**Desk companion robot with a phone for its face**

**Who and why**
- A makers' club wants to give a phone assistant a body that drives about a desk, waves and reacts.
- One is built a year, as a teaching project. Members repair it with hand tools.

**What it does**
- Holds a phone in landscape, facing forward: 162 x 76 x 8.5 mm, 185 g. It also takes phones 65 to 78 mm wide and up to 11 mm thick in their case.
- The face leans 5° either way by hand and stays there.
- Drives both ways and turns on the spot. On a desk its speed is held to 0.2 m/s.
- Two arms move independently, each through at least 90°.
- A coloured light in front shows its state. It answers a pat on either side.
- The phone commands it by Bluetooth, with no cable.

**Safety**
- Never drives over a desk edge, forwards or in reverse.
- Stops for objects ahead and behind.
- A stalled arm pushes with no more than 1.5 N at the finger tips.
- With its phone in, it stays upright on a surface tilted 10° any way, and under a 1 N tap anywhere on the screen.

**Size and power**
- At most 320 mm long, 190 mm wide and 350 mm high, arms level.
- At most 1.3 kg with the phone.
- 5 V supply, 4 W mean draw, 6 hours on a charge.
- Charges from an ordinary 5 V USB-C charger without being opened.

**Care**
- Used indoors, on desks. The outside is smooth enough to wipe clean.
- The body comes off with six screws at most.

---

## What the phone's height does to the robot

The phone is 185 g of an estimated 1.05 kg, and it has to sit high to be a face. Its middle ends up at z 249. That makes tipping the first load case, and the desk edge the second.

Axes: x across, y rearward from the front panel's face, z up from the floor, in mm.

| Base | Result at the brief's limits |
|---|---|
| Two wheels, self-balancing | A 1 N tap at the phone's top corner (z 292) gives 1 x 0.258 = 0.26 N m about the axle. Two stalled motors give 2 x 0.07 = 0.14 N m. It must roll away under a finger, perhaps towards an edge. |
| Four driven wheels | Four stalled motors draw 4 x 0.9 = 3.6 A, more than a 3 A power bank gives. |
| **Two driven wheels and a caster** | Stands without power and turns on the spot. |

The caster leads, because the phone stands 80 ahead of the axle and needs support under it. The axle is at y 140 and the caster's swivel at y 26.

The power bank is the heaviest single item at 205 g. It lies flat just above the deck, at z 57 to 73, almost centred over the axle. I estimate the centre of mass at 39 ahead of the axle and 112 high. With the caster swung to its worst side, the nearest tipping line passes 31 away, so it tips at atan(31/112) = 15°. A bank 60 further forward would move the centre 12 forward and leave about 12°.

## Wheels and their motors

Tyres of 68 x 26 stand on a track of 138. At 3 % rolling resistance and 0.5 m/s² the robot needs 0.3 + 0.5 = 0.8 N, or 0.014 N m a wheel. A 48:1 hobby gear motor gives 0.03 running and 0.07 stalled. At a third of full duty, which sets the 0.2 m/s, the stall torque is still about 0.023.

Each gearbox is bolted between two brackets that hang through the deck by T heads. Its top bears on the deck's underside, so wheel load goes into the plate, and the inner bracket keeps it from tilting.

The deck is 3 mm acrylic. It is 104 wide between the tyres and widens to 147 behind them. The narrowest cut, through the bracket slots and a vent, leaves about 46 mm. The wheels carry up to 7.2 N, 39 behind the centre of mass. Even if that whole moment fell on the narrowest cut, it would give 7.2 x 39 / (46 x 3²/6) = 4.1 MPa, against the 10 or so that acrylic bears for years. The rise at the slots' sharp corners has to be worked out.

## Seeing the edge before a wheel reaches it

Five infrared sensors watch the desk.

- The middle one is tilted 25° and looks at y -17, which is 58 ahead of the trailing caster's contact.
- The front pair's diodes are bent outward to look into the tyres' tracks.
- The rear pair looks down in those tracks, 55 behind the axle.

I estimate 40 to stop from 0.2 m/s with the motor windings shorted. That fits within 55, but it has to be tested.

Just after reversing, the caster still points forward and the middle sensor leads it by only 28. The controller then holds 0.1 m/s, which stops in about 40 / 2 = 20, until the caster has swung round.

Ultrasonic modules look ahead and behind. Two roller switches back them up at the rear. Each has a rubber buffer that meets the wall after 3.4 of the roller's 5 travel, and a lip that passes the knock into the deck's edge.

## Arms meant not to hurt

A 9 g servo stalls at 0.16 N m. The finger tips are 125 to 139.5 from its shaft, so they push with up to 0.16 / 0.125 = 1.28 N. An arm weighs about 7 g, which needs under 0.01 N m. On the way down that adds to the push: (0.16 + 0.01) / 0.125 = 1.36 N. The hands are foam. The arms swing 55° up and down. The phone limits them above, the front edge sensors and the floor below.

## Holding and leaning the face

A motorised head would add a servo's current and a moving cable, and the brief asks for a hand-set lean. So a bought spring clamp, 56 to 86 between pads, hangs on one 1/4-20 thumb screw with a rubber friction washer.

Its bracket is 2 mm aluminium, 36 wide. Its weakest section is the upper row of screw holes, which leaves 29.2. A 20 N push at the phone's top corner, 95 above that row, gives 1,900 / (29.2 x 2²/6) = 98 MPa in bending. Being 81 off centre, it also twists, with at most 3 x 20 x 81 / (29.2 x 2²) = 42 MPa in shear. Together that is √(98² + 3 x 42²) = 122 MPa, under two thirds of 5052-H32's yield of about 190.

## A smooth body from plain machines

A shell printed in one piece shows layer lines, which hold dirt. I use 1.2 mm gloss ABS sheet bonded on two printed frames. The frames carry the servo seats, ribs and feet. The roof falls at 34° towards the back, where nothing tall stands.

| Pieces | Material | Process | What it asks of the shape |
|---|---|---|---|
| Deck, motor brackets | Acrylic 3 | Laser | Flat profiles, joined by slots |
| Front, sides, roof | ABS 1.2 | Laser; roof bent hot | One thickness, inside radius 3 |
| Frames, sensor blocks, switch posts, bank cradles | PETG | Filament printing | A flat face on the bed |
| Ring cup, sonar holders, stiffener, sensor mount, wire sling | ABS | Filament printing | A flat face on the bed; cup, holders and stiffener bond to the ABS sheet |
| Cross struts | ABS | Sawn | Square 4 x 4 |
| Arm links | ABS 3 | Laser, drilled | Flat |
| Hands | Foam | Laser, milled slot | One outline |
| Head bracket | Aluminium 5052-H32 | Laser, bent | One bend |
| Caster spacers | Brass C360 | Turned | Plain tube |
| Window, sensor hood | PET film | Laser; hood bent | Thin sheet |
| Touch foils | Aluminium tape 0.1 | Knife | One flat outline |
| Buffers, grommets, friction washer | Rubber | Laser | Flat |
| Bank pad | Foam | Laser | Flat |
| Two circuit boards | FR4 | Etched, soldered | Plug-in modules |

At one robot a year, nothing justifies a mould.

Bought: gear motors, wheels, caster, servos, sensors, switches, light ring, phone clamp, power bank, charging lead, controller, motor driver and fasteners.

## One 3 A source, two rails

Both wheels stalled take 1.8 A and both arms 1.3 A. A limiter holds motors, servos and ring to 2.6 A at most. The logic's 0.4 A branches off ahead of it, so the controller stays up when the drive rail sags. Together they take 2.6 + 0.4 = 3.0 A, all that the bank gives. The logic's peak has to be measured, and the limiter set lower if it exceeds 0.4 A.

The bank stays in the robot and charges through a socket in the back wall. No cable crosses a moving joint, as motors and servo cases are fixed. Leads from below rise through six slit rubber grommets and end in keyed plugs.

## Building and opening it

1. Fit standoffs, middle sensor, caster and sensor blocks to the deck.
2. Hang the motors; fit the switch posts and switches.
3. Thread the underside leads, then screw down the capped bank. Its front cradle stands on three of the grommets.
4. Fit both boards.
5. Bond the shell with its sensors and touch foils, and add the servos. First trim each touch board's soldered pins flush and cover them with insulating tape, as the bare foil would short them.
6. Plug in the shell, lower it and drive four screws from below.
7. Fit wheels, arms, head and phone.

For service the same four screws free the shell. Its leads have 150 spare, so it can stand beside the chassis.

## Check against the brief

The bumper bars, the limit on the motors' supply, the extra side wall ribs and the slots' corner reliefs asked for below are still missing from the model that follows, and they hold up its release.

| Target | Verdict |
|---|---|
| 320 x 190 x 350 | Met: 282 long; 168 wide with the phone at full lean; 308 high, 318 with the jaw fully open |
| 1.3 kg | Estimate 1.05 kg; to be weighed |
| Phones 65 to 78 wide, 11 thick | Met: 56 to 86, with a 12.5 channel |
| Lean 5° and hold | Range met at 6°; holding to be tested |
| Drive both ways, turn on the spot | Met by two separately driven wheels |
| 0.2 m/s on a desk | To be tested; set by duty, with no encoders |
| Arms 90°, independent | Met: 110° each |
| 1.5 N at the finger tips | To be tested at 5 V; up to 1.36 N by the servo's rated stall, which leaves under a tenth. If it pushes harder, the servos need a current limit |
| Light, pat, Bluetooth | Light and Bluetooth met by a twelve-pixel ring and a radio controller; pat to be tested. A touch pad alone covers only 15 x 11 near the top of its side wall, so each is stuck on an aluminium foil that backs 187 of the wall's 278 cm² and leaves no bare strip wider than about 25. Whether the pad reads a pat through so large a foil, and false touches from the servo leads, have to be tested |
| Desk edge | To be tested; just after reversing, an estimated 20 to stop from 0.1 m/s against a lead of 28. How far the caster takes to swing round has to be tested too, and whether the motors start at a sixth of full duty, where they stall at 0.07 / 6 = 0.012 N m |
| Objects ahead and behind | Missed for low objects ahead, and for low ones behind that pass between the rollers; the rest to be tested. A low bumper bar on switches must guard the front, and a bar must join the rear rollers and come up against the switch posts within their 5 of travel; how the front one clears the lowered hands and the edge sensors' view, and how the rear one is guided on levers that swing, have to be worked out |
| 10° tilt | To be tested; estimate 15° |
| 1 N tap | To be tested; estimate 1.05 x 9.81 x 39 / 292 = 1.4 N |
| 5 V, 4 W, 6 h | To be tested; 6 x 4 = 24 Wh from a 37 Wh bank |
| USB-C charging, closed | Met by a 5 V 3 A lead from the back wall's socket to the bank |
| Six screws | Met: four |
| Repair with hand tools | Met for motors, servos, boards and bank, which are screwed or plugged in. The light ring and touch pads are glued; how to free them has to be worked out |
| Wipes clean | Met on the gloss panels; to be tested on the foam hands |

Weak spots, all open until release:

- The motors can reach 0.6 m/s. Stopping from there takes an estimated 122, more than the sensors' lead, so the controller must keep the desk limit. Only software does so yet; a limit on the motors' supply has to be worked out.
- Just after reversing, the caster still points forward and the middle sensor leads it by only 28, so the controller must keep the slow start. If that fails its test, the sensor must look further ahead.
- The ultrasonic beams pass over low objects. There is no front bumper, and the two rear rollers stand 153 apart, so a narrow low object can pass between them.
- The edge sensors tell front from rear, but not left from right. The club must be asked whether that will do.
- A 10 N grip may bend the front bay of a side wall by about 2 mm. The frame needs another rib there.
- Acrylic can crack from the sharp slot corners if the robot is dropped, so the slots need rounded corner reliefs.

design.py (build123d, millimetres) builds the pieces and their assembly, and ends with product, the parts list, where each made piece names the folder of its shop programs. Its other words: bodies: what moves as one, the first standing still; joins: how the copies of a body hold; joints: a tree, each at 0 in the pose drawn; after: joints that move first; holds_by: the pair that keeps a setting, or hand, or load; stops: copies that meet at the end of a range; couples: gears, screws, belts and cables; rolls: how it runs on the floor; springs: their two ends; cables: drawn only; order: each copy with the way it comes from, and how far; show: about six seconds of the product at work; comes_out: pulls right out; along: threaded on before the wire is fixed; yearly: how many are made in a year; spec: the ratings, loads, sizes and flows of such a product; drives: what moves each axis; tools: tool points with their payload; unit: two parts of one bought reducer or screw. Part 1 of 3:

FILE: design.py
"""A companion robot on two wheels and a caster, with a phone for its face. It faces -y; its own left is +x."""

from math import atan, cos, radians, sin, tan

from build123d import *


SIDES = (1, -1)  # left, right
ABOVE = (Align.CENTER, Align.CENTER, Align.MIN)
BELOW = (Align.CENTER, Align.CENTER, Align.MAX)

# Fasteners
M3_CLEAR, M2_CLEAR = 3.4, 2.4
M3_FLATS, M3_WASHER = 5.5, (7, 3.2, 0.5)
INSERT_D, INSERT_L, INSERT_HOLE = 4, 4, 6  # M3 heat-set insert
TAPPING_PILOT, SMALL_PILOT, SMALL_CLEAR = 1.8, 1.3, 2  # for 2.2 and 1.7 tapping screws
LEAD_IN = 0.5

# Wheels
TYRE_D, TYRE_W, TRACK, AXLE_Y = 68, 26, 138, 140
AXLE_Z = TYRE_D / 2
DESK_SPEED = 200  # mm/s, the controller's limit on a desk: a third of full duty, from which shorted windings stop it in 40
TREAD_BLOCKS, TREAD_DEPTH = 24, 1
RIM_D, RIM_SEAT_D, RIM_BORE, RIM_FLANGE, SPOKES = 53, 50, 47, 1.5, 5
HUB_D, HUB_GRIP, HUB_REACH = 9, 0.06, 20.5  # its press on the shaft, and its reach from the tyre's middle

# TT gear motor, 48:1
CASE_W, CASE_H, CASE_WALL = 18.8, 22, 1.3
CASE_NOSE, CASE_BACK, CASE_NECK = 11.2, 25.8, 37  # from the output shaft
MOUNT_OFFSET, MOUNT_PITCH = 20.6, 17.5  # TT mounting holes for M3
SHAFT_D, SHAFT_FLATS, SHAFT_L, SHAFT_CORE = 5.4, 3.7, 36.6, 3  # TT wheel shaft
MOTOR_D, MOTOR_FLATS, CAN_L, CAP_L, SPINDLE_D = 20, 15, 21, 4, 2  # size 130 motor
CASE_SCREWS = [(23.6, s * 5.6) for s in SIDES]
MODULE, BACKLASH = 0.5, 0.1
PINION_TEETH, CROWN_TEETH, SMALL_TEETH, LARGE_TEETH, IDLER_TEETH, SECOND_TEETH = 9, 24, 12, 36, 16, 32
PIN_OFFSET = MODULE * (SMALL_TEETH + LARGE_TEETH) / 2
GEAR_END, GEAR_STEP = 7.9, 5  # the ends of the gear stack, and the step between its layers
MOTOR_END = CASE_BACK + CAN_L + CAP_L
TERMINAL_X, TERMINAL_Y, TERMINAL_Z = MOTOR_END - 2, 6, -10

# Chassis
PLATE_L, PLATE_W, WAIST_W, PLATE_T, PLATE_FRONT = 220, 147, 104, 3, 2
WING_Y = 180
PLATE_Z = AXLE_Z + CASE_H / 2
DECK_Z = PLATE_Z + PLATE_T
BRACKET_W, BRACKET_HEAD_W, BRACKET_HEAD_H, BRACKET_DROP, SLOT_PLAY = 12, 18, 5, 28, 0.2
NUT_NOTCH = (11, 15)
CASE_X = 47 - CASE_W / 2
MOUNT_Y = AXLE_Y - MOUNT_OFFSET
BRACKET_X = [CASE_X + s * (CASE_W + PLATE_T) / 2 for s in SIDES]  # outer, inner
WIRE_HOLE, GROMMET_GRIP, GROMMET_SLOT, WIRE_D = 9, 0.4, (4, 1.2), 1.3  # the holes pass a plug, and the grommets grip the wires
RISER_Y, EDGE_WAY_X, REAR_WAY = 65, 24, (43, 190)
MOTOR_WAYS = [(12, RISER_Y), (-38, 35)]
WIRE_WAYS = [*MOTOR_WAYS, *[(s * x, y) for x, y in ((EDGE_WAY_X, RISER_Y), REAR_WAY) for s in SIDES]]
VENT, VENTS_Y = (20, 27), (100, 135, 170)

# Caster
SWIVEL_Y, TRAIL, SWIVEL_ANGLE = 26, 15, -42
CASTER_D, CASTER_W, CASTER_AXLE_D, FORK_GAP, FORK_T = 25, 13, 4, 14, 1.2
CASTER_PLATE, CASTER_PITCH, CASTER_T = (38, 31), (30, 23), 1
SPACER_D, SPACER_L, SPACER_BORE = 6, 10, 3.3
CASTER_Z = PLATE_Z - SPACER_L
BALL_D, BALL_RING, BALLS, KINGPIN_D = 3, 8.5, 14, 5
CROWN_DROP = 5.5  # from the plate's top to the fork's
CASTER_HOLES = [(i * CASTER_PITCH[0] / 2, SWIVEL_Y + j * CASTER_PITCH[1] / 2) for i in SIDES for j in SIDES]

# Shell
SHELL_W, TOP_Z, TOP_D, SLOPE = 104, 203, 90, 34
SHELL_D = 220
WALL, BEND_R = 1.2, 3
INNER_W = SHELL_W - 2 * WALL
KNEE_Z = TOP_Z - (SHELL_D - TOP_D) * tan(radians(SLOPE))
SEAM_Z, SEAM_W, SEAM_DEPTH = 134.5, 0.6, 0.3
FRAME_D, RIB, RIBS_Y, JOINT_PLAY = 5, 2, (62, 104, 138, 172), 0.3  # the frames behind the side panels
STRUT, STRUT_L, SLOPE_STRUT = 4, INNER_W - 2 * WALL, 110
FOOT_W, FOOT_H, FOOT_D, FOOT_HOLE, FEET_Y = 12, 8, 10, 4, (18, RIBS_Y[-1])
FOOT_X = INNER_W / 2 - FOOT_D + INSERT_D
PEG_Y, PEG_W = 98, 10  # each frame's peg in the plate's edge
ROCKER_X, ROCKER_Z, ROCKER_HOLE = 37, 98, (13, 19.3)
INLET_X, INLET_Z, INLET_PITCH, INLET_L, INLET_NOSE = -37, 96, 20, 20, (9, 3.3)  # charging socket
FOIL_T, FOIL_STRAP, FOIL_GROOVE = 0.1, 8, 0.4  # the touch foil behind each side panel, and the grooves that pass its straps
FOIL_STRAPS = [(98, RIBS_Y[:3]), (40, RIBS_Y)]  # height over the plate, and the ribs that the strap crosses
FOIL_BAYS = [[(11, 12), (60, 12), (60, 150), (11, 150)], [(64, 12), (102, 12), (102, 68), (64, 68)], [(64, 92), (102, 92), (102, 130), (80, 148), (64, 148)],
             [(114, 12), (136, 12), (136, 116), (114, 126)], [(140, 12), (170, 12), (170, 94), (140, 114)], [(174, 12), (214, 12), (214, 62), (180, 80), (174, 80)]]
TOUCH_BOARD = (15, 11)  # in the corner between a frame's top and its first rib
TOUCH_Y, TOUCH_Z = RIBS_Y[0] - (RIB + TOUCH_BOARD[1] + JOINT_PLAY) / 2, TOP_Z - WALL - RIB - (TOUCH_BOARD[0] + JOINT_PLAY) / 2

# Light ring and window
RING_Z, RING_OD, RING_ID, PIXELS, PCB_T = 98, 50, 35, 12, 1.6
PIXEL_RING, PIXEL_SIZE = (RING_OD + RING_ID) / 4, (5, 5, 1.6)
LAP_ANGLE = -20  # the seam across the pale backing
WINDOW_LONG, WINDOW_SHORT = 28.5, 27  # radii of the window's corners, in turn
FILM_D, FILM_T, CUP_D, CUP_FLOOR, CUP_DEPTH = 60, 0.5, 64, 1.2, 4.6
RING_PADS = {"+5V": PIXEL_RING + 2.1, "DIN": PIXEL_RING, "GND": PIXEL_RING - 2.1}  # wire pads, below the middle

# HC-SR04 ultrasonic modules
SONAR_Z, CAN_D, CAN_PITCH, CAN_H, CAN_PROUD = 144, 16, 26, 12, 5
REAR_SONAR_Z = 98
SONAR_BOARD, SONAR_HOLE, SONAR_SCREWS = (45, 20), 2, [(s * 20.5, s * 8.25) for s in SIDES]
HOLDER_W, HOLDER_H, HOLDER_T = SONAR_BOARD[0] + 3, SONAR_BOARD[1] + 3, CAN_H - CAN_PROUD - WALL
CAN_HOLE, CAN_NOTCH = CAN_D + 0.6, (2, 5)  # the holder's lugs fill a notch beside each can
RAIL_Z, RAIL_T = SONAR_Z - (HOLDER_H + STRUT) / 2, CUP_FLOOR + CUP_DEPTH  # the ring cup's cross rail

# Infrared edge sensors and roller switches
EDGE_BOARD, EDGE_LED_D, EDGE_LED_L = (14, 32), 5, 7
EDGE_PLUG_Y, EDGE_PLUG_H = 12.5, 6
BLOCK_D, BLOCK_W, BLOCK_H = 23, 25, 20
BLOCK_WALL, BLOCK_FACE = 1.2, 2.4
BLOCK_SCREWS, EDGE_SLOT = [(-17, s * 7) for s in SIDES], (7, 16.5)  # the slot's ends put the diodes 15 and 5.5 over the floor
EDGE_DROPS = (EDGE_SLOT[0], 9.5)  # as set, front and rear
FRONT_BLOCK = (53, 57.5)
REAR_BLOCK = (PLATE_W / 2 + 0.5, 195)  # in the tyres' tracks, 55 behind the axle
SIDE_TOE = 25  # the front pair's diodes are bent out, and look at the tyres' tracks
MIDDLE_EDGE, MIDDLE_TILT = (7, 50), 25  # y and z of its screw; it looks past the caster's sweep, 58 ahead of the trailing wheel
MOUNT_W, MOUNT_TONGUE, MOUNT_SCREW_Y = 20, 13.5, 19
HOOD_W, HOOD_DROP, HOOD_LIP = 17, 19, 9
HOOD_T, HOOD_R, HOOD_BULGE, HOOD_KINK = 0.25, 3, 8, 50
SLING_Y, SLING_DEPTH = 28, 12
SWITCH_AT, SWITCH_BODY, SWITCH_PITCH = (62, 215), (20, 10, 6.5), 9.5
POST_W, POST_H, POST_FRONT, POST_LIP, POST_RISE = 23, 16, 5, 2.4, 6
POST_BACK = PLATE_FRONT + PLATE_L + 0.1 + POST_LIP - SWITCH_AT[1]
BUFFER = (22, 8, 3)  # it meets a wall after 3.4 of the roller's 5 of travel
SWITCH_HOLES = [(side * SWITCH_AT[0] + s * SWITCH_PITCH / 2, SWITCH_AT[1]) for side in SIDES for s in SIDES]

# Arms, on SG90 servos
SHOULDER_Y, SHOULDER_Z, LINK_W, LINK_T, LINK_TAIL = 88, 128.5, 18, 3, 9
SERVO_L, SERVO_W, SERVO_OFFSET, SERVO_EARS, SERVO_PITCH = 22.5, 12.2, 5.25, 32.2, 28
SERVO_DEPTH, SERVO_EAR_T, SERVO_TOWER, SPLINE_D, SPLINE_TOP, HORN_TOP = 16, 2.5, 10.5, 4.8, 13.5, 15  # from the ears' seat
SERVO_PILOT = 1.5  # for a 1.7 tapping screw in PETG
SERVO_SCREWS = [(SERVO_OFFSET + s * SERVO_PITCH / 2, 0) for s in SIDES]
SERVO_WIRE, LEAD_NOTCH = 1.2, (1.3, 4.6)  # the flat three-wire lead, and its way through the servo's seat
LINK_SCREWS = [(7, 0), (14, 0)]  # through the horn into the link
WRIST, HAND_T, HAND_SKIN = 93, 16, 1.5
HAND_SLOT = 10
FINGERS = [(24, 27, 15, 55), (36, 14.5, 15, 20), (38, -1.5, 17, 0), (25, -16, 14, -35)]  # ahead of the wrist, above the link, width, angle
ARM_UP, ARM_DOWN = 55, 55  # of the servo's 180 degrees, what the phone, the edge sensors and the floor leave free

# Power bank
BANK_W, BANK_L, BANK_T, BANK_R, BANK_LIFT, BANK_Y = 68, 144, 16, 6, 9, 69
BANK_PLAY, PLUG_WINDOW = (0.8, 0.6), (54, 10)
CRADLE_T, CRADLE_WALL, CRADLE_LEAD, CRADLE_LEG_X = 12, 2, 1, 18
BANK_PAD, PAD_ROOM = (30, 8, 3), 2  # foam, squeezed by the bank's tail
BANK_Z = DECK_Z + BANK_LIFT + BANK_T / 2
CRADLES_Y = (BANK_Y - CRADLE_WALL, BANK_Y + BANK_L + PAD_ROOM + CRADLE_WALL)  # their outer faces
CRADLE_HOLES = [(s * CRADLE_LEG_X, y + way * CRADLE_T / 2) for y, way in zip(CRADLES_Y, SIDES) for s in SIDES]
USB_PLUG, USB_DEPTH, USB_BODY, USB_GRIP = (12, 4.5, 12), 9, (15, 7.5, 17), 0.04  # USB 2.0 series A: a shell 12 long, of which 9 enter
USB_C_PLUG, USB_C_MOUTH, USB_C_X = (8.25, 2.4, 6.5), (8.34, 2.56, 6.2), 15  # USB Type-C
ELBOW_NECK, ELBOW_LEG = (12, 6.5, 2.5), (12, 18, 7)  # the charging lead's angled plug

# Circuit boards
STANDOFF_L, STANDOFF_THREAD, BOARD_HOLE, BOARD_R = 35, 8, 3.2, 3
BOARD_Z = DECK_Z + STANDOFF_L
CARRIER_Y, CARRIER_SIZE, CARRIER_PITCH = 119, (90, 90), (82, 82)
POWER_Y, POWER_SIZE, POWER_PITCH = 41, (70, 38), (50, 30)
STANDOFFS = [(i * w / 2, y + j * d / 2) for y, (w, d) in ((CARRIER_Y, CARRIER_PITCH), (POWER_Y, POWER_PITCH)) for i in SIDES for j in SIDES]
PIN_PITCH, MODULE_LIFT, SOCKET_H = 2.54, 11, 7
CONTROLLER_AT, CONTROLLER_PINS, CONTROLLER_ROWS = (0, 20), 15, 25.4  # ESP32 DevKit V1
DRIVER_AT, DRIVER_PINS, DRIVER_ROWS = (20, -17), 8, 15.24  # TB6612FNG module
# JST XH sockets: x, y and angle on their board
CARRIER_SOCKETS = {"supply": (-6.5, -39, 0), "link": (10.5, -39, 0), "middle edge": (-17.5, -39, 0), "left edge": (29, -39, 0), "right edge": (-29.5, -39, 0),
                   "left motor": (39, -27, 90), "right motor": (-39, -27, 90), "left touch": (39, 0, 90), "right touch": (-39, 0, 90),
                   "left bumper": (39, 16, 90), "right bumper": (-39, 16, 90), "left rear edge": (39, 29, 90), "right rear edge": (-39, 29, 90),
                   "front sonar": (-23, -27, 0), "rear sonar": (-26, 38, 0)}
POWER_SOCKETS = {"bank": (22, 0, 90), "rocker": (14, -14, 0), "supply": (-12, 14, 0), "link": (5.75, 14, 0), "ring": (-12, -14, 0),
                 "left servo": (30.5, 0, 90), "right servo": (-30.5, 0, 90)}

# Head
PHONE_W, PHONE_H, PHONE_T, PHONE_R, PHONE_Y, PHONE_Z = 162, 76, 8.5, 9, 56, 211
BEZEL, GLASS_T = 1.5, 0.8
HEAD_LEAN = 4
HEAD_ROLL = 6  # each way from level
JAW_W, JAW_R, JAW_T, JAW_LIP, TAB_W, TAB_H, TAB_T = 40, 8, 7.5, 3.5, 13, 12, 3
JAW_REACH, LOWER_JAW_T, SPINE_W, SPINE_D, SPINE_TOP = 16, 4, 30, 12, 48
CHANNEL, LIP_SLOPE = 12.5, 1.5  # from spine to lips, for a phone in its case
JAW_SHUT, JAW_OPEN = 20, 10  # from the phone's height: 56 to 86 between the pads
PHONE_OUT = 105  # sideways, until it is clear of the jaws
PAD_SIZE, PAD_FLAT, PAD_RISE = (28, 12, 1), 8, 2
JAW_SPINE_Z, JAW_Z = SPINE_TOP + JAW_SHUT, PHONE_H + PAD_SIZE[2]
ROD_D, ROD_L, ROD_X, ROD_SET, ROD_HEAD = 4, 49, 9, 8, (6.5, 1.5)
SPRING_D, SPRING_WIRE, SPRING_BORE = 5.5, 0.7, 6.5
ANCHOR_D, ANCHORS_Z = 2.2, (2, 80)  # the pins that the spring hooks over
SPRING_L = ANCHORS_Z[1] - ANCHORS_Z[0] - ANCHOR_D
PIVOT_UP, BOSS_D, BOSS_H, WASHER_T, THRUST_WASHER = 14, 16, 8, 1, (12, 6.4, 1.6)
TRIPOD_D, TRIPOD_PITCH, TRIPOD_INSERT, TRIPOD_HOLE, TRIPOD_L = 6.35, 1.27, (8, 8), 9.5, 12.7  # 1/4-20 UNC tripod thread
NECK_W, NECK_T, NECK_R, NECK_FOOT, NECK_CORNER, TRIPOD_CLEAR = 36, 2, 2, 40, 3, 6.6
NECK_SCREWS = [(s * 11, d) for s in SIDES for d in (11, 27)]  # across, and down the slope from the ridge
STIFFENER_AT, STIFFENER_L, STIFFENER_H, TENON_W, COLLAR_D = 19, 30, 7, 22, 7  # its middle, down the slope, and its sizes
PIVOT_Z = PHONE_Z + PIVOT_UP
NECK_Y = PHONE_Y + PHONE_T + SPINE_D + BOSS_H + WASHER_T
NECK_RUN = (TOP_D - NECK_Y) / cos(radians(SLOPE))  # from the bracket's corner to the ridge
NECK_DROP = PIVOT_Z - TOP_Z - NECK_RUN * sin(radians(SLOPE))


def place(origin, x_dir, z_dir):
    return Plane(origin=origin, x_dir=x_dir, z_dir=z_dir).location


X, Y, Z = Vector(1, 0, 0), Vector(0, 1, 0), Vector(0, 0, 1)
OVER = Rot(180, 0, 0)
DOWNHILL = Vector(0, cos(radians(SLOPE)), -sin(radians(SLOPE)))
ON_SLOPE = place((0, TOP_D, TOP_Z), X, X.cross(DOWNHILL))
ON_FRONT = place((0, 0, 0), X, -Y)
ON_BACK = place((0, SHELL_D, 0), -X, Y)
SIDE_VIEW = place((0, 0, DECK_Z), Y, X)
UNDER_SLOPE = Pos(TOP_D, TOP_Z - DECK_Z) * Rot(0, 0, -SLOPE) * Pos(0, -WALL)  # in the side view, as are the struts
STRUTS = [Pos(WALL + STRUT / 2, TOP_Z - DECK_Z - WALL - STRUT / 2), Pos(RIBS_Y[1] + STRUT, SHOULDER_Z - DECK_Z), UNDER_SLOPE * Pos(SLOPE_STRUT, -STRUT / 2)]
INLET = place((INLET_X, SHELL_D - WALL, INLET_Z), Z, Y)
BANK = place((0, BANK_Y, BANK_Z), -X, Y)
GEARBOX = [place((s * CASE_X, AXLE_Y, AXLE_Z), -Y, s * X) for s in SIDES]
WHEEL = [place((s * TRACK / 2, AXLE_Y, AXLE_Z), -Y, s * X) for s in SIDES]
SERVO = [place((s * INNER_W / 2, SHOULDER_Y, SHOULDER_Z), -Y, s * X) for s in SIDES]
SONAR = [ON_FRONT * Pos(0, SONAR_Z, -WALL), ON_BACK * Pos(0, REAR_SONAR_Z, -WALL)]
RING = ON_FRONT * Pos(0, RING_Z, -WALL - CUP_DEPTH)
BLOCK = [place((s * x, y, PLATE_Z), s * X, Z) for x, y in (FRONT_BLOCK, REAR_BLOCK) for s in SIDES]
BLOCK_HOLES = [tuple((b * Pos(*p)).position)[:2] for b in BLOCK for p in BLOCK_SCREWS]
EDGE = [*(b * place((0, 0, -EDGE_DROPS[k // 2]), Y, X) for k, b in enumerate(BLOCK)), Pos(0, *MIDDLE_EDGE) * Rot(90 - MIDDLE_TILT, 0, 0)]
SWITCH_Z = PLATE_Z - POST_H - SWITCH_BODY[2] / 2
SWITCH = [place((s * SWITCH_AT[0], SWITCH_AT[1], SWITCH_Z), s * X, s * Z) for s in SIDES]
FEET = [(s * FOOT_X, y) for s in SIDES for y in FEET_Y]
SWIVEL = Pos(0, SWIVEL_Y, CASTER_Z) * Rot(0, 0, SWIVEL_ANGLE)
CASTER_AXLE = SWIVEL * place((TRAIL, 0, CASTER_D / 2 - CASTER_Z), X, Y)
HEAD = Pos(0, PHONE_Y + PHONE_T, PIVOT_Z) * Rot(0, -HEAD_LEAN, 0) * Pos(0, 0, -PIVOT_UP)
HEAD_UP = Vector(-sin(radians(HEAD_LEAN)), 0, cos(radians(HEAD_LEAN)))
PIVOT = place((0, NECK_Y, PIVOT_Z), X, Y)


# ---------------------------------------------------------------- chassis

def make_chassis_plate():
    with BuildPart() as plate:
        with BuildSketch() as outline:
            with Locations((0, PLATE_FRONT)):
                Rectangle(WAIST_W, PLATE_L, align=(Align.CENTER, Align.MIN))
            with Locations((0, WING_Y)):
                Rectangle(PLATE_W, PLATE_FRONT + PLATE_L - WING_Y, align=(Align.CENTER, Align.MIN))
            fillet(outline.vertices().group_by(Axis.Y)[0], 10)
            fillet(outline.vertices().filter_by(lambda v: v.Y > WING_Y - 1), 4)
            # notches for the sensor mount's tongue and the frames' pegs
            RectangleRounded(MOUNT_W + JOINT_PLAY, 2 * MOUNT_TONGUE + 1, 1, mode=Mode.SUBTRACT)
            with Locations(*[(s * INNER_W / 2, PEG_Y) for s in SIDES]):
                RectangleRounded(2 * (FRAME_D + JOINT_PLAY), PEG_W + 2 * JOINT_PLAY, 0.6, mode=Mode.SUBTRACT)
            # seats of the motor brackets, with room for a spanner on the upper nut
            with Locations(*[(s * (BRACKET_X[0] + PLATE_T), MOUNT_Y) for s in SIDES]):
                Rectangle(3 * PLATE_T + SLOT_PLAY, BRACKET_W + SLOT_PLAY, mode=Mode.SUBTRACT)
            with Locations(*[(s * BRACKET_X[1], MOUNT_Y) for s in SIDES]):
                Rectangle(PLATE_T + SLOT_PLAY, BRACKET_W + SLOT_PLAY, mode=Mode.SUBTRACT)
            with Locations(*[(s * (BRACKET_X[1] - PLATE_T / 2 - NUT_NOTCH[0] / 2), MOUNT_Y) for s in SIDES]):
                RectangleRounded(*NUT_NOTCH, 1.5, mode=Mode.SUBTRACT)
            # ways for wires and air
            with Locations(*WIRE_WAYS):
                Circle(WIRE_HOLE / 2, mode=Mode.SUBTRACT)
            with Locations(*[(0, y) for y in VENTS_Y]):
                RectangleRounded(*VENT, 6, mode=Mode.SUBTRACT)
            with Locations(*CASTER_HOLES, *BLOCK_HOLES, *CRADLE_HOLES, *STANDOFFS, (0, MOUNT_SCREW_Y)):
                Circle(M3_CLEAR / 2, mode=Mode.SUBTRACT)
            with Locations(*FEET):
                Circle(FOOT_HOLE / 2, mode=Mode.SUBTRACT)
            with Locations(*SWITCH_HOLES):
                Circle(M2_CLEAR / 2, mode=Mode.SUBTRACT)
        extrude(amount=PLATE_T)
    return plate.part


def make_motor_bracket():
    """A T that hangs in the plate by its head; the origin lies in the plate's top."""
    with BuildPart() as bracket:
        with BuildSketch() as outline:
            Rectangle(BRACKET_W, BRACKET_DROP, align=(Align.CENTER, Align.MAX))
            Rectangle(BRACKET_HEAD_W, BRACKET_HEAD_H, align=(Align.CENTER, Align.MIN))
            fillet(outline.vertices().filter_by(lambda v: abs(v.Y) > 1), 2)
            with Locations(*[(0, AXLE_Z - DECK_Z + s * MOUNT_PITCH / 2) for s in SIDES]):
                Circle(M3_CLEAR / 2, mode=Mode.SUBTRACT)
        extrude(amount=PLATE_T)
    return bracket.part


def make_caster_spacer():
    with BuildPart() as spacer:
        Cylinder(SPACER_D / 2, SPACER_L, align=ABOVE)
        Cylinder(SPACER_BORE / 2, SPACER_L, align=ABOVE, mode=Mode.SUBTRACT)
    return spacer.part


def make_wire_grommet():
    """Slit, so that it goes round a lead that has its plugs on."""
    with BuildPart() as grommet:
        with BuildSketch():
            Circle((WIRE_HOLE + GROMMET_GRIP) / 2)
            SlotOverall(*GROMMET_SLOT, mode=Mode.SUBTRACT)
            Rectangle(0.4, WIRE_HOLE, align=(Align.CENTER, Align.MIN), mode=Mode.SUBTRACT)
        extrude(amount=PLATE_T)
    return grommet.part


def make_sensor_block():
    """Hangs under the plate; an edge sensor slides between the ribs of its +x face and is clamped through the slot."""
    with BuildPart() as block:
        Box(BLOCK_D, BLOCK_W, BLOCK_H, align=(Align.MAX, Align.CENTER, Align.MAX))
        fillet(block.edges().filter_by(Axis.Z), 1.5)
        with BuildSketch():  # pocket
            with Locations((-BLOCK_FACE, 0)):
                Rectangle(BLOCK_D - BLOCK_FACE - BLOCK_WALL, BLOCK_W - 2 * BLOCK_WALL, align=(Align.MAX, Align.CENTER))
            with Locations(*[(x - 1, y * 1.15) for x, y in BLOCK_SCREWS]):
                RectangleRounded(9.5, 9, 1, mode=Mode.SUBTRACT)
        extrude(amount=BLOCK_WALL - BLOCK_H, mode=Mode.SUBTRACT)
        with Locations((-BLOCK_FACE, 0)):  # a channel keeps the nut from turning
            Box(5, M3_FLATS + 3.6, BLOCK_H, align=(Align.MAX, Align.CENTER, Align.MAX))
            Box(7, M3_FLATS + 0.4, BLOCK_H, align=(Align.MAX, Align.CENTER, Align.MAX), mode=Mode.SUBTRACT)
        with Locations(*BLOCK_SCREWS):
            Hole(INSERT_D / 2, INSERT_HOLE)
        with BuildSketch(Plane.YZ):
            with Locations((0, -sum(EDGE_SLOT) / 2)):
                SlotCenterToCenter(EDGE_SLOT[1] - EDGE_SLOT[0], M3_CLEAR, rotation=90)
        extrude(amount=-BLOCK_FACE, mode=Mode.SUBTRACT)
        with Locations(*[(0, s * (EDGE_BOARD[0] / 2 + 1)) for s in SIDES]):
            Box(1.2, 1.4, BLOCK_H, align=(Align.MIN, Align.CENTER, Align.MAX))
    return block.part


def make_switch_post():
    """Its lip stands behind the plate and carries the buffer, so that a knock goes into the plate's edge and not through the switch."""
    with BuildPart() as post:
        with BuildSketch() as outline:
            with Locations((0, -POST_FRONT)):
                Rectangle(POST_W, POST_FRONT + POST_BACK, align=(Align.CENTER, Align.MIN))
            fillet(outline.vertices().group_by(Axis.Y)[0], 2)
            with GridLocations(SWITCH_PITCH, 1, 2, 1):
                Circle(TAPPING_PILOT / 2, mode=Mode.SUBTRACT)
        extrude(amount=POST_H)
        with Locations((0, POST_BACK, POST_H)):
            Box(POST_W, POST_LIP, POST_RISE, align=(Align.CENTER, Align.MAX, Align.MIN))
        chamfer(post.edges().group_by(Axis.Z)[-1].sort_by(Axis.Y)[0], LEAD_IN)
    return post.part


def make_sensor_mount():
    """A wedge on the plate, with a tongue in its notch; the middle edge sensor lies in its groove. The origin lies under the front panel's face, in the plate's top."""
    seat, rib, back = Pos(0, 0, -DECK_Z) * EDGE[4], 1.2, MOUNT_SCREW_Y + INSERT_D
    low, high = (tuple((seat * Pos(0, along, rib)).position)[1:] for along in (-4, 8))
    under = -PLATE_T - 1
    with BuildPart() as mount:
        with BuildSketch(Plane.YZ):
            Polygon(low, (low[0], under), (MOUNT_TONGUE, under), (MOUNT_TONGUE, 0), (back, 0), (back, INSERT_HOLE + 1), (MOUNT_TONGUE, high[1]), high, align=None)
        extrude(amount=MOUNT_W / 2, both=True)
        with BuildSketch(Plane(seat * Plane.XZ.location)):
            half = EDGE_BOARD[0] / 2 + 0.15
            Polygon((-half, 0), (half, 0), (half + rib, rib), (-half - rib, rib), align=None)
        extrude(amount=EDGE_BOARD[1] / 2, both=True, mode=Mode.SUBTRACT)
        with Locations(seat, Pos(0, MOUNT_SCREW_Y) * OVER):
            Cylinder(INSERT_D / 2, INSERT_HOLE, align=BELOW, mode=Mode.SUBTRACT)
    return mount.part


def make_wire_sling():
    belly = [(0, 0), (0, -11), (4, -18), (16, -20.5), (31, -11)]
    lining = [(3.5, -3), (3.5, -10.6), (6.5, -16.5), (15.7, -18.7), (31, -9.2)]
    with BuildPart() as sling:
        with BuildSketch():  # trough, and the flange that is glued under the plate
            with BuildLine():
                FilletPolyline(*belly, radius=6)
                FilletPolyline(*lining, radius=4.6)
                Polyline(lining[0], (9, -3), (9, 0), belly[0])
                Line(belly[-1], lining[-1])
            make_face()
        extrude(amount=SLING_DEPTH, dir=(0, 0, 1))
        with BuildSketch(Plane.XY.offset(SLING_DEPTH)):  # front cheek
            Polygon((1, -1), (1, -10.7), (5, -17.2), (15.7, -19.3), (30, -10.5), (24, -12), (19, -12.5), (12, -7), (5, -1), align=None)
        extrude(amount=1.2, dir=(0, 0, -1))
    return sling.part


def make_cradle():
    """A cap over one end of the power bank, on two legs; the origin lies in its outer face, in the plate's top."""
    room = (BANK_W + BANK_PLAY[0], BANK_T + BANK_PLAY[1])
    middle = Pos(0, BANK_LIFT + room[1] / 2)
    with BuildPart() as cradle:
        with BuildSketch():
            with Locations(middle):
                RectangleRounded(room[0] + 2 * CRADLE_WALL, room[1] + 2 * CRADLE_WALL, BANK_R + CRADLE_WALL)
            with GridLocations(2 * CRADLE_LEG_X, 1, 2, 1):
                Rectangle(8.5, BANK_LIFT, align=(Align.CENTER, Align.MIN))
        extrude(amount=CRADLE_T)
        with BuildSketch(Plane.XY.offset(CRADLE_WALL)):
            with Locations(middle):
                RectangleRounded(*room, BANK_R)
        extrude(amount=CRADLE_T, mode=Mode.SUBTRACT)
        chamfer(cradle.faces().sort_by(Axis.Z)[-1].inner_wires()[0].edges(), CRADLE_LEAD)
        with Locations(*[Plane.XZ * Pos(s * CRADLE_LEG_X, CRADLE_T / 2) for s in SIDES]):
            Hole(INSERT_D / 2, INSERT_HOLE)
    return cradle.part


def make_front_cradle():
    """The plugs of the power lead and the charging lead go in by hand through its window, and stay in."""
    with BuildPart() as cradle:
        add(make_cradle())
        with BuildSketch():
            with Locations((0, BANK_Z - DECK_Z)):
                RectangleRounded(*PLUG_WINDOW, 2)
        extrude(amount=CRADLE_WALL, mode=Mode.SUBTRACT)
    return cradle.part


def make_rear_cradle():
    return make_cradle()


def make_pad(length, width, thickness):
    with BuildPart() as pad:
        with BuildSketch():
            RectangleRounded(length, width, 1.5)
        extrude(amount=thickness)
    return pad.part


def make_bank_pad():
    return make_pad(*BANK_PAD)


def make_buffer():
    return make_pad(*BUFFER)


# ---------------------------------------------------------------- shell

def can_holes():
    with BuildSketch() as holes:
        with GridLocations(CAN_PITCH, 1, 2, 1):
            Circle(CAN_HOLE / 2)
        with GridLocations(CAN_PITCH + CAN_HOLE, 1, 2, 1):
            RectangleRounded(2 * CAN_NOTCH[0], CAN_NOTCH[1], 0.5)
    return holes.sketch


def make_front_panel():
    """The origin lies in the middle of the lower edge, inside."""
    height = TOP_Z - DECK_Z
    with BuildPart() as panel:
        with BuildSketch():
            Rectangle(SHELL_W, height, align=(Align.CENTER, Align.MIN))
            add(Pos(0, SONAR_Z - DECK_Z) * can_holes(), mode=Mode.SUBTRACT)
            with Locations((0, RING_Z - DECK_Z)):
                Polygon(*[(X * (WINDOW_SHORT if k % 2 else WINDOW_LONG)).rotate(Axis.Z, 45 * k) for k in range(8)], align=None, mode=Mode.SUBTRACT)
        extrude(amount=WALL)
        with Locations((0, SEAM_Z - DECK_Z, WALL)):
            Box(SHELL_W, SEAM_W, SEAM_DEPTH, align=BELOW, mode=Mode.SUBTRACT)
        with Locations((0, 0, WALL)):  # a second seam runs down from the window
            Box(SEAM_W, RING_Z - DECK_Z, SEAM_DEPTH, align=(Align.CENTER, Align.MIN, Align.MAX), mode=Mode.SUBTRACT)
    return panel.part


def shell_profile(inset=0):
    """The shell seen from its side, from behind the front panel; with an inset, the room under the roof."""
    ridge = (TOP_D - inset * tan(radians(SLOPE / 2)), TOP_Z - DECK_Z - inset)
    knee = (SHELL_D - inset, KNEE_Z - DECK_Z - inset * tan(radians(45 - SLOPE / 2)))
    with BuildSketch() as profile:
        with BuildLine():
            FilletPolyline((WALL, ridge[1]), ridge, knee, (knee[0], 0), radius=BEND_R + WALL - inset)
            Polyline((knee[0], 0), (WALL, 0), (WALL, ridge[1]))
        make_face()
    return profile.sketch


def make_side_panel():
    """Lies on its frame, in the rebate that roof and front panel leave round it."""
    with BuildPart() as panel:
        extrude(shell_profile(WALL + JOINT_PLAY / 2), amount=WALL, dir=(0, 0, 1))
        with BuildSketch():  # the servo's ears sit in this window
            with Locations((SHOULDER_Y - SERVO_OFFSET, SHOULDER_Z - DECK_Z)):
                RectangleRounded(SERVO_EARS + 1.4, SERVO_W + 0.8, 0.8)
        extrude(amount=WALL, mode=Mode.SUBTRACT)
    return panel.part


def make_touch_foil():
    """Lies behind a side panel, in the bays of its frame, and widens the touch sensor's pad; drawn in the side view."""
    with BuildPart() as foil:
        with BuildSketch():
            for bay in FOIL_BAYS:
                Polygon(*bay, align=None)
            for height, ribs in FOIL_STRAPS:
                with Locations(((ribs[0] + ribs[-1]) / 2, height)):
                    Rectangle(ribs[-1] - ribs[0] + 24, FOIL_STRAP)
        extrude(amount=FOIL_T, dir=(0, 0, 1))
    return foil.part


def make_roof():
    """Top, slope and back in one strip over the two frames; the origin lies under the front panel's face, in the plate's top."""
    deck = Pos(0, 0, -DECK_Z)
    with BuildPart() as roof:
        extrude(Plane.YZ * shell_profile(), amount=SHELL_W / 2, both=True)
        extrude(Plane.YZ * shell_profile(WALL), amount=SHELL_W / 2, both=True, mode=Mode.SUBTRACT)
        with BuildSketch(Plane(deck * ON_SLOPE)):  # for the stiffener's collars
            with Locations(*NECK_SCREWS):
                Circle((COLLAR_D + JOINT_PLAY) / 2)
        extrude(amount=-WALL, mode=Mode.SUBTRACT)
        extrude(deck * ON_BACK * back_openings(), amount=-WALL, mode=Mode.SUBTRACT)
    return roof.part


def back_openings():
    """Sonar, rocker switch and charging socket, as seen from behind"""
    with BuildSketch() as openings:
        add(Pos(0, REAR_SONAR_Z) * can_holes())
        with Locations((-ROCKER_X, ROCKER_Z)):
            Rectangle(*ROCKER_HOLE)
        with Locations((-INLET_X, INLET_Z)):
            SlotOverall(INLET_NOSE[0] + 0.6, INLET_NOSE[1] + 0.6, rotation=90)
            with GridLocations(1, INLET_PITCH, 1, 2):
                Circle(M3_CLEAR / 2)
    return openings.sketch


def make_cross_strut():
    """Holds the frames apart: under the top's front edge, between the shoulders, and under the slope."""
    with BuildPart() as strut:
        Box(STRUT, STRUT, STRUT_L)
    return strut.part


def make_right_frame():
    """Rim, ribs, feet and servo seat behind a side panel, drawn in the side view; z points into the shell"""
    shoulder = Pos(SHOULDER_Y - SERVO_OFFSET, SHOULDER_Z - DECK_Z)
    sockets = [*[(at, STRUT, STRUT, WALL) for at in STRUTS], (Pos(WALL + RAIL_T / 2, RAIL_Z - DECK_Z), RAIL_T, STRUT, WALL),
               (UNDER_SLOPE * Pos(STIFFENER_AT, -STIFFENER_H / 2), TENON_W, STIFFENER_H, 0)]  # place, length, height, floor
    arch = (BRACKET_HEAD_W + 2, BRACKET_HEAD_H + 0.5)
    with BuildPart() as frame:
        with BuildSketch():
            add(shell_profile(WALL))
            offset(amount=-RIB, mode=Mode.SUBTRACT)
            with Locations(*[(y, 0) for y in RIBS_Y]):
                Rectangle(RIB, TOP_Z, align=(Align.CENTER, Align.MIN))
            with Locations(shoulder):
                Rectangle(SERVO_EARS + 9, SERVO_W + 7)
            for at, length, height, _ in sockets:
                with Locations(at):
                    Rectangle(length + 2 * RIB + JOINT_PLAY, height + 2 * RIB + JOINT_PLAY)
            with Locations((MOUNT_Y, 0)):  # an arch over the motor bracket's head
                Rectangle(arch[0] + 4 * RIB, 2 * (arch[1] + 2 * RIB))
                Rectangle(arch[0], 2 * arch[1], mode=Mode.SUBTRACT)
            add(shell_profile(WALL), mode=Mode.INTERSECT)
            with Locations((PEG_Y, 0)):
                Rectangle(PEG_W, PLATE_T - JOINT_PLAY, align=(Align.CENTER, Align.MAX))
            with Locations(shoulder):  # the servo's window, with a notch at the front that passes its lead
                Rectangle(SERVO_L + 0.5, SERVO_W + 0.5, mode=Mode.SUBTRACT)
                with Locations((-SERVO_L / 2, 0)):
                    RectangleRounded(2 * LEAD_NOTCH[0], LEAD_NOTCH[1], 0.5, mode=Mode.SUBTRACT)
                with GridLocations(SERVO_PITCH, 1, 2, 1):
                    Circle(SERVO_PILOT / 2, mode=Mode.SUBTRACT)
        extrude(amount=FRAME_D, dir=(0, 0, 1))
        chamfer(frame.edges().group_by(Axis.Y)[0].group_by(Axis.Z)[1:][0] + frame.edges().group_by(Axis.Y)[0].group_by(Axis.Z)[-1], 2 * LEAD_IN)
        for at, length, height, floor in sockets:
            with Locations(at * Pos(0, 0, floor)):
                Box(length + JOINT_PLAY, height + JOINT_PLAY, FRAME_D, align=ABOVE, mode=Mode.SUBTRACT)
            with BuildSketch(Plane(at * Pos(0, 0, FRAME_D))):
                Rectangle(length + JOINT_PLAY + 2 * LEAD_IN, height + JOINT_PLAY + 2 * LEAD_IN)
            extrude(amount=-LEAD_IN, taper=45, mode=Mode.SUBTRACT)
        with Locations(*[(y, height) for height, ribs in FOIL_STRAPS for y in ribs]):  # grooves for the touch foil's straps
            Box(2 * RIB, FOIL_STRAP + 1, FOIL_GROOVE, align=ABOVE, mode=Mode.SUBTRACT)
        with Locations(*[(y, 0) for y in FEET_Y]):
            Box(FOOT_W, FOOT_H, FOOT_D, align=(Align.CENTER, Align.MIN, Align.MIN))
        with Locations(*[Plane.XZ * Pos(y, INNER_W / 2 - FOOT_X) for y in FEET_Y]):
            Hole(INSERT_D / 2, INSERT_HOLE)
    return frame.part


def make_left_frame():
    with BuildPart() as frame:
        mirror(make_right_frame(), about=Plane.XY)
    return frame.part


def make_roof_stiffener():
    """A ribbed tray, tenoned into both frames, which the roof closes to a box; its collars locate the roof and take the head bracket's screws."""
    span = INNER_W - 2 * FRAME_D
    with BuildPart() as tray:
        with BuildSketch():
            with Locations((0, STIFFENER_AT)):
                Rectangle(span, STIFFENER_L)
                Rectangle(INNER_W - 2 * JOINT_PLAY, TENON_W)
        extrude(amount=STIFFENER_H)
        with BuildSketch():
            with Locations((0, STIFFENER_AT)):
                Rectangle(span - 3.2, STIFFENER_L - 3.2)
            with Locations(*NECK_SCREWS):
                Circle(4.5, mode=Mode.SUBTRACT)
            with Locations(*{(x, STIFFENER_AT) for x, _ in NECK_SCREWS}):
                Rectangle(1.6, STIFFENER_L, mode=Mode.SUBTRACT)
        extrude(amount=STIFFENER_H - WALL, mode=Mode.SUBTRACT)
        with Locations(*NECK_SCREWS):
            Cylinder(COLLAR_D / 2, WALL, align=BELOW)
        chamfer(tray.edges().group_by(Axis.Z)[0], 0.3)
        with Locations(*NECK_SCREWS):
            Hole(INSERT_D / 2)
    return tray.part


def make_sonar_holder():
    """Two lugs locate it in the panel's notches."""
    with BuildPart() as holder:
        with BuildSketch():
            RectangleRounded(HOLDER_W, HOLDER_H, 2)
            Rectangle(CAN_PITCH - 8, 13, mode=Mode.SUBTRACT)
            with Locations((0, 6.5)):  # room for the crystal
                RectangleRounded(13, 6, 2, mode=Mode.SUBTRACT)
            with Locations(*SONAR_SCREWS):
                Circle(SMALL_PILOT / 2, mode=Mode.SUBTRACT)
        extrude(amount=-HOLDER_T)
        with BuildSketch():
            with GridLocations(CAN_PITCH + CAN_HOLE, 1, 2, 1):
                RectangleRounded(2 * CAN_NOTCH[0] - JOINT_PLAY, CAN_NOTCH[1] - JOINT_PLAY, 0.6)
        extrude(amount=WALL)
        chamfer(holder.edges().group_by(Axis.Z)[-1], 0.3)
        with GridLocations(CAN_PITCH, 1, 2, 1):
            Hole(CAN_HOLE / 2)
    return holder.part


def make_window():
    with BuildPart() as film:
        Cylinder(FILM_D / 2, FILM_T, align=ABOVE)
    return film.part


def make_ring_cup():
    """The pale backing of the light ring, which lies on z = 0 round its boss. Its rail forks round the sonar holder, and locates the front panel in the frames."""
    with BuildPart() as cup:
        with BuildSketch(Plane.XY.offset(-CUP_FLOOR)):
            Circle(CUP_D / 2)
            with Locations((0, RAIL_Z - RING_Z)):
                Rectangle(STRUT_L, STRUT)
                with GridLocations(HOLDER_W + JOINT_PLAY + RIB, 1, 2, 1):
                    Rectangle(RIB, 2 * STRUT, align=(Align.CENTER, Align.MIN))
        extrude(amount=RAIL_T)
        with BuildSketch():
            Circle(FILM_D / 2 + 0.3)
            Circle(RING_ID / 2 - 0.3, mode=Mode.SUBTRACT)
        extrude(amount=CUP_DEPTH, mode=Mode.SUBTRACT)
        with Locations((0, 0, PCB_T)):
            Cylinder(RING_ID / 2, CUP_DEPTH, align=ABOVE, mode=Mode.SUBTRACT)
            Box(RING_ID, SEAM_W, 0.4, rotation=(0, 0, LAP_ANGLE), align=BELOW, mode=Mode.SUBTRACT)
        with BuildSketch():  # a hole for the ring's wires, and a flat over the middle edge sensor
            with Locations((0, -PIXEL_RING)):
                RectangleRounded(4, 6.6, 1)
            with Locations((0, -WINDOW_LONG)):
                Rectangle(CUP_D, 10, align=(Align.CENTER, Align.MAX))
        extrude(amount=CUP_DEPTH, both=True, mode=Mode.SUBTRACT)
        with Locations((0, -WINDOW_LONG)):
            Box(29, 6, CUP_DEPTH, align=ABOVE, mode=Mode.SUBTRACT)
    return cup.part


def make_sensor_hood():
    """A flap of film that shades the middle edge sensor and gives way to a knock; the origin lies in the front panel's lower edge."""
    middle = -HOOD_T / 2
    with BuildPart() as hood:
        with BuildSketch():
            with BuildLine():
                FilletPolyline((middle, HOOD_LIP), (middle, -1), (middle - HOOD_BULGE, -1 - HOOD_BULGE / tan(radians(HOOD_KINK))), (middle - HOOD_BULGE, -HOOD_DROP),
                               radius=HOOD_R + HOOD_T / 2)
            trace(line_width=HOOD_T)
        extrude(amount=HOOD_W / 2, both=True)
    return hood.part


# ---------------------------------------------------------------- arms

def make_arm_link():
    """The origin lies on the shoulder's axis; the horn is screwed to its inner face, and the large hole passes the horn's own screw."""
    with BuildPart() as link:
        with BuildSketch():
            with Locations((-LINK_TAIL, 0)):
                RectangleRounded(LINK_TAIL + WRIST + HAND_SLOT, LINK_W, 1, align=(Align.MIN, Align.CENTER))
            Circle(2.2, mode=Mode.SUBTRACT)
        extrude(amount=LINK_T)
        with Locations(*LINK_SCREWS):
            Hole(SMALL_PILOT / 2)
    return link.part


def hand_outline():
    """Four lobes on a palm; the origin lies in the wrist, on the link's middle line."""
    with BuildSketch() as outline:
        Polygon((0, -12), (21, -21.5), (31, -8), (28, 20), (19, 32), (0, 15), align=None)
        for ahead, above, width, angle in FINGERS:
            with Locations(Pos(ahead, above) * Rot(0, 0, angle)):
                Circle(width / 2)
                Rectangle(12, width, align=(Align.MAX, Align.CENTER))
    return outline.sketch


def make_hand(side):
    """The link's slot lies near the outer face."""
    with BuildPart() as hand:
        extrude(hand_outline(), amount=HAND_T)
        with BuildSketch(Plane.YZ):
            with Locations((0, HAND_T / 2 - side * (HAND_T / 2 - HAND_SKIN - LINK_T / 2))):
                SlotCenterToCenter(LINK_W, LINK_T)
        extrude(amount=HAND_SLOT, mode=Mode.SUBTRACT)
    return hand.part


def make_left_hand():
    return make_hand(1)


def make_right_hand():
    return make_hand(-1)


# ---------------------------------------------------------------- head

def make_head_bracket():
    """The origin lies in the front face, on the thumb screw's axis."""
    corner = Vector(0, -NECK_DROP)
    way, up = Vector(DOWNHILL.Y, DOWNHILL.Z), Vector(-DOWNHILL.Z, DOWNHILL.Y)
    inner = corner + Vector(NECK_T, NECK_T * tan(radians(45 - SLOPE / 2)))
    toe, top = corner + way * NECK_FOOT, NECK_W / 2
    with BuildPart() as bracket:
        with BuildSketch(Plane.YZ):
            with BuildLine():
                FilletPolyline((0, top), corner, toe, radius=NECK_R + NECK_T)
                Line(toe, toe + up * NECK_T)
                FilletPolyline(toe + up * NECK_T, inner, (NECK_T, top), radius=NECK_R)
                Line((NECK_T, top), (0, top))
            make_face()
        extrude(amount=NECK_W / 2, both=True)
        with BuildSketch(Plane.XZ):
            Rectangle(NECK_W, top, align=(Align.CENTER, Align.MIN))
            Circle(top, mode=Mode.SUBTRACT)
            Circle(TRIPOD_CLEAR / 2)
        extrude(amount=-NECK_T, mode=Mode.SUBTRACT)
        fillet(bracket.edges().filter_by(lambda e: abs(e.length - NECK_T) < 0.01).group_by(Axis.Y)[-1], NECK_CORNER)
        with Locations(*[Pos(0, -NECK_Y, -PIVOT_Z) * ON_SLOPE * Pos(*p) for p in NECK_SCREWS]):
            Cylinder(M3_CLEAR / 2, NECK_T, align=ABOVE, mode=Mode.SUBTRACT)
    return bracket.part


def make_tube(outside, bore, length):
    with BuildPart() as tube:
        Cylinder(outside / 2, length, align=ABOVE)
        Cylinder(bore / 2, length, align=ABOVE, mode=Mode.SUBTRACT)
    return tube.part


def make_friction_washer():
    return make_tube(BOSS_D, TRIPOD_CLEAR, WASHER_T)


# ---------------------------------------------------------------- circuit boards

def make_board(size, pitch):
    with BuildPart() as board:
        with BuildSketch():
            RectangleRounded(*size, BOARD_R)
            with GridLocations(*pitch, 2, 2):
                Circle(BOARD_HOLE / 2, mode=Mode.SUBTRACT)
        extrude(amount=PCB_T)
    return board.part


def make_carrier_board():
    return make_board(CARRIER_SIZE, CARRIER_PITCH)


def make_power_board():
    return make_board(POWER_SIZE, POWER_PITCH)


# ---------------------------------------------------------------- bought: gear motor, with z along its output shaft and x toward the motor

def gear_outline(teeth, centre=0, half_step=False):
    """Involute teeth of 20 degrees, each flank as an arc."""
    pitch = MODULE * teeth / 2
    base, root, tip = pitch * cos(radians(20)), pitch - 1.25 * MODULE, pitch + 0.9 * MODULE
    start = max(base, root + 0.05)

    def involute(r):
        roll = max((r / base) ** 2 - 1, 0) ** 0.5
        return (roll - atan(roll)) / radians(1)

    def point(r, tooth, flank):
        half = 90 / teeth - BACKLASH / 2 / pitch / radians(1) + involute(pitch) - involute(max(r, start))
        return X * centre + (X * r).rotate(Axis.Z, (tooth + half_step / 2) * 360 / teeth + flank * half)

    with BuildSketch() as outline:
        with BuildLine():
            for k in range(teeth):
                for flank in (-1, 1):
                    ThreePointArc(*[point(r, k, flank) for r in (start, (start + tip) / 2, tip)])
                Line(point(tip, k, -1), point(tip, k, 1))
                Polyline(point(start, k, 1), point(root, k, 1), point(root, k + 1, -1), point(start, k + 1, -1))
        make_face()
    return outline.sketch


def motor_outline(grow=0):
    with BuildSketch() as outline:
        Circle(MOTOR_D / 2 + grow)
        Rectangle(2 * MOTOR_D, MOTOR_FLATS + 2 * grow, mode=Mode.INTERSECT)
    return outline.sketch

def make_case_half(side):
    """One half of the gearbox: the outer one (side 1), or the inner one that takes the screw heads."""
    with BuildPart() as half:
        with BuildSketch() as outline:
            with Locations((-CASE_NOSE, 0)):
                Rectangle(CASE_NOSE + CASE_BACK, CASE_H, align=(Align.MIN, Align.CENTER))
            fillet(outline.vertices().group_by(Axis.X)[0], 5)
        extrude(amount=CASE_W / 2, both=True)
        extrude(Plane.YZ.offset(CASE_BACK) * motor_outline(1), amount=CASE_NECK - CASE_BACK)
        with Locations((-CASE_NOSE - 2, 0)):  # nose lug
            Box(6, 5, 2.6)
            Cylinder(1.1, 3, mode=Mode.SUBTRACT)
        with Locations((CASE_NECK - 4, 0)):  # hooks for the strap
            Box(2.5, 4, CASE_W)
        extrude(Plane.YZ.offset(CASE_BACK) * motor_outline(), amount=CASE_NECK, mode=Mode.SUBTRACT)
        with BuildSketch():  # room for the gears and the pinion
            with Locations((3.5, 0)):
                RectangleRounded(26.8, CASE_H - 2.4, 4)
            with Locations((PIN_OFFSET, 0)):
                Circle(9)
                Rectangle(CASE_BACK - PIN_OFFSET, 6.4, align=(Align.MIN, Align.CENTER))
        extrude(amount=CASE_W / 2 - CASE_WALL, both=True, mode=Mode.SUBTRACT)
        Hole(SHAFT_D / 2 + 0.05)
        with Locations(*[(MOUNT_OFFSET, s * MOUNT_PITCH / 2) for s in SIDES]):
            Hole(1.6)
        with Locations((PIN_OFFSET, 0)):
            Cylinder(SPINDLE_D / 2, CASE_W - 1, mode=Mode.SUBTRACT)
        with Locations(*[Pos(*p, -CASE_W / 2) * OVER for p in CASE_SCREWS]):
            CounterBoreHole(0.9, 1.7, 1.5, CASE_W - 2)
        split(bisect_by=Plane.XY, keep=Keep.TOP if side > 0 else Keep.BOTTOM)
    return half.part


def make_output_shaft():
    with BuildPart() as shaft:
        Cylinder(SHAFT_D / 2, SHAFT_L)
        with Locations(*[(0, j * (SHAFT_FLATS / 2 + 1), k * (SHAFT_L / 2 - 3.7)) for j in SIDES for k in SIDES]):
            Box(SHAFT_D, 2, 7.4, mode=Mode.SUBTRACT)
        with BuildSketch(Plane.XY.offset(-GEAR_END)):  # the idler runs on this waist
            Circle(SHAFT_D)
            Circle(SHAFT_CORE / 2, mode=Mode.SUBTRACT)
        extrude(amount=2 * GEAR_END, mode=Mode.SUBTRACT)
        extrude(Pos(0, 0, GEAR_STEP + 0.3) * gear_outline(LARGE_TEETH), amount=GEAR_END - GEAR_STEP - 0.3, dir=(0, 0, 1))
    return shaft.part


def make_second_gear():
    with BuildPart() as gear:
        extrude(Pos(0, 0, GEAR_STEP) * gear_outline(SECOND_TEETH, PIN_OFFSET, True), amount=2, dir=(0, 0, -1))
        extrude(Pos(0, 0, GEAR_STEP) * gear_outline(SMALL_TEETH, PIN_OFFSET, True), amount=GEAR_END - GEAR_STEP, dir=(0, 0, 1))
        with Locations((PIN_OFFSET, 0)):
            Hole(SPINDLE_D / 2 + 0.04)
    return gear.part


def make_idler_gear():
    with BuildPart() as gear:
        extrude(Pos(0, 0, -GEAR_STEP) * gear_outline(LARGE_TEETH), amount=GEAR_END - GEAR_STEP - 0.1, dir=(0, 0, -1))
        extrude(Pos(0, 0, -GEAR_STEP) * gear_outline(IDLER_TEETH), amount=2 * GEAR_STEP + 0.2, dir=(0, 0, 1))
        Hole(SHAFT_CORE / 2 + 0.04)
    return gear.part


def make_crown_gear():
    pitch, under = MODULE * CROWN_TEETH / 2, MODULE * PINION_TEETH / 2
    root = -under - 1.25 * MODULE
    with BuildPart() as gear:
        extrude(Pos(0, 0, -GEAR_END) * gear_outline(SMALL_TEETH, PIN_OFFSET, True), amount=GEAR_END - GEAR_STEP + 0.4, dir=(0, 0, 1))
        with Locations((PIN_OFFSET, 0, 0.4 - GEAR_STEP)):
            Cylinder(pitch + 0.9, root + GEAR_STEP - 0.4, align=ABOVE)
            Cylinder(2, 2 * GEAR_STEP - 2.5, align=ABOVE)
        with BuildSketch(*[Plane(Pos(PIN_OFFSET, 0, root) * Rot(0, 0, (k + 0.5) * 360 / CROWN_TEETH) * Plane.YZ.offset(pitch - 0.3).location) for k in range(CROWN_TEETH)]):
            Trapezoid(0.95, 2 * MODULE, 70, align=(Align.CENTER, Align.MIN))
        extrude(amount=1.1)
        with Locations((PIN_OFFSET, 0)):
            Hole(SPINDLE_D / 2 + 0.04)
    return gear.part


def make_motor_rotor():
    """Spindle, pinion, three-pole armature and commutator."""
    face = PIN_OFFSET + MODULE * CROWN_TEETH / 2 - 0.8
    with BuildPart() as rotor:
        extrude(place((face, 0, 0), -Z, X) * gear_outline(PINION_TEETH), amount=4.5, dir=(1, 0, 0))
        with Locations(Plane.YZ.offset(face)):
            Cylinder(SPINDLE_D / 2, MOTOR_END + 1.8 - face, align=ABOVE)
        with BuildSketch(Plane.YZ.offset(CASE_BACK + 4)):
            Circle(6.3)
            with PolarLocations(5.2, 3):
                Rectangle(4, 1.8, mode=Mode.SUBTRACT)
        extrude(amount=12)
        with Locations(Plane.YZ.offset(CASE_BACK + 0.7)):
            Cylinder(2, MOTOR_END - CASE_BACK - 1.9, align=ABOVE)
    return rotor.part


def make_motor_can():
    """The steel can, with its two magnets and front bush."""
    with BuildPart() as can:
        extrude(Plane.YZ.offset(CASE_BACK) * motor_outline(), amount=CAN_L)
        extrude(Plane.YZ.offset(CASE_BACK + 0.6) * motor_outline(-0.6), amount=CAN_L, mode=Mode.SUBTRACT)
        with BuildSketch(Plane.YZ.offset(CASE_BACK + 3)):
            Circle(MOTOR_D / 2 - 0.3)
            Circle(6.7, mode=Mode.SUBTRACT)
            Rectangle(MOTOR_D, 11, mode=Mode.INTERSECT)
        extrude(amount=14)
        with Locations(Plane.YZ.offset(CASE_BACK)):
            Cylinder(3, 1.6, align=BELOW)
            Cylinder(SPINDLE_D / 2 + 0.03, 4, mode=Mode.SUBTRACT)
    return can.part


def make_brush_cap():
    with BuildPart() as cap:
        extrude(Plane.YZ.offset(MOTOR_END) * motor_outline(), amount=-CAP_L)
        extrude(Plane.YZ.offset(MOTOR_END - 1.1) * motor_outline(-1.2), amount=-CAP_L, mode=Mode.SUBTRACT)
        with Locations(Plane.YZ.offset(MOTOR_END)):
            Cylinder(5, 2, align=ABOVE)
            Cylinder(SPINDLE_D / 2 + 0.03, 6, mode=Mode.SUBTRACT)
        with Locations(*[(TERMINAL_X, s * TERMINAL_Y, TERMINAL_Z) for s in SIDES]):  # solder tags
            Box(2, 0.5, 3, align=ABOVE)
    return cap.part


def make_motor_strap():
    hook, end = CASE_NECK - 4, MOTOR_END + 2
    with BuildPart() as strap:
        with BuildSketch(Plane.XZ):
            with Locations((hook - 3.5, 0)):
                Rectangle(end - hook + 4.3, MOTOR_FLATS + 3.6, align=(Align.MIN, Align.CENTER))
                Rectangle(end - hook + 3.5, MOTOR_FLATS + 2, align=(Align.MIN, Align.CENTER), mode=Mode.SUBTRACT)
        extrude(amount=4, both=True)
        with Locations((hook, 0)):
            Box(2.5, 4.2, 2 * CASE_W, mode=Mode.SUBTRACT)
    return strap.part


def make_case_screw():
    with BuildPart() as screw:
        Cylinder(1.6, 1.3, align=ABOVE)
        Cylinder(0.9, 14, align=BELOW)
    return screw.part


def make_pin(d, length):
    with BuildPart() as pin:
        Cylinder(d / 2, length, align=ABOVE)
        chamfer(pin.edges().filter_by(GeomType.CIRCLE), 0.2)
    return pin.part
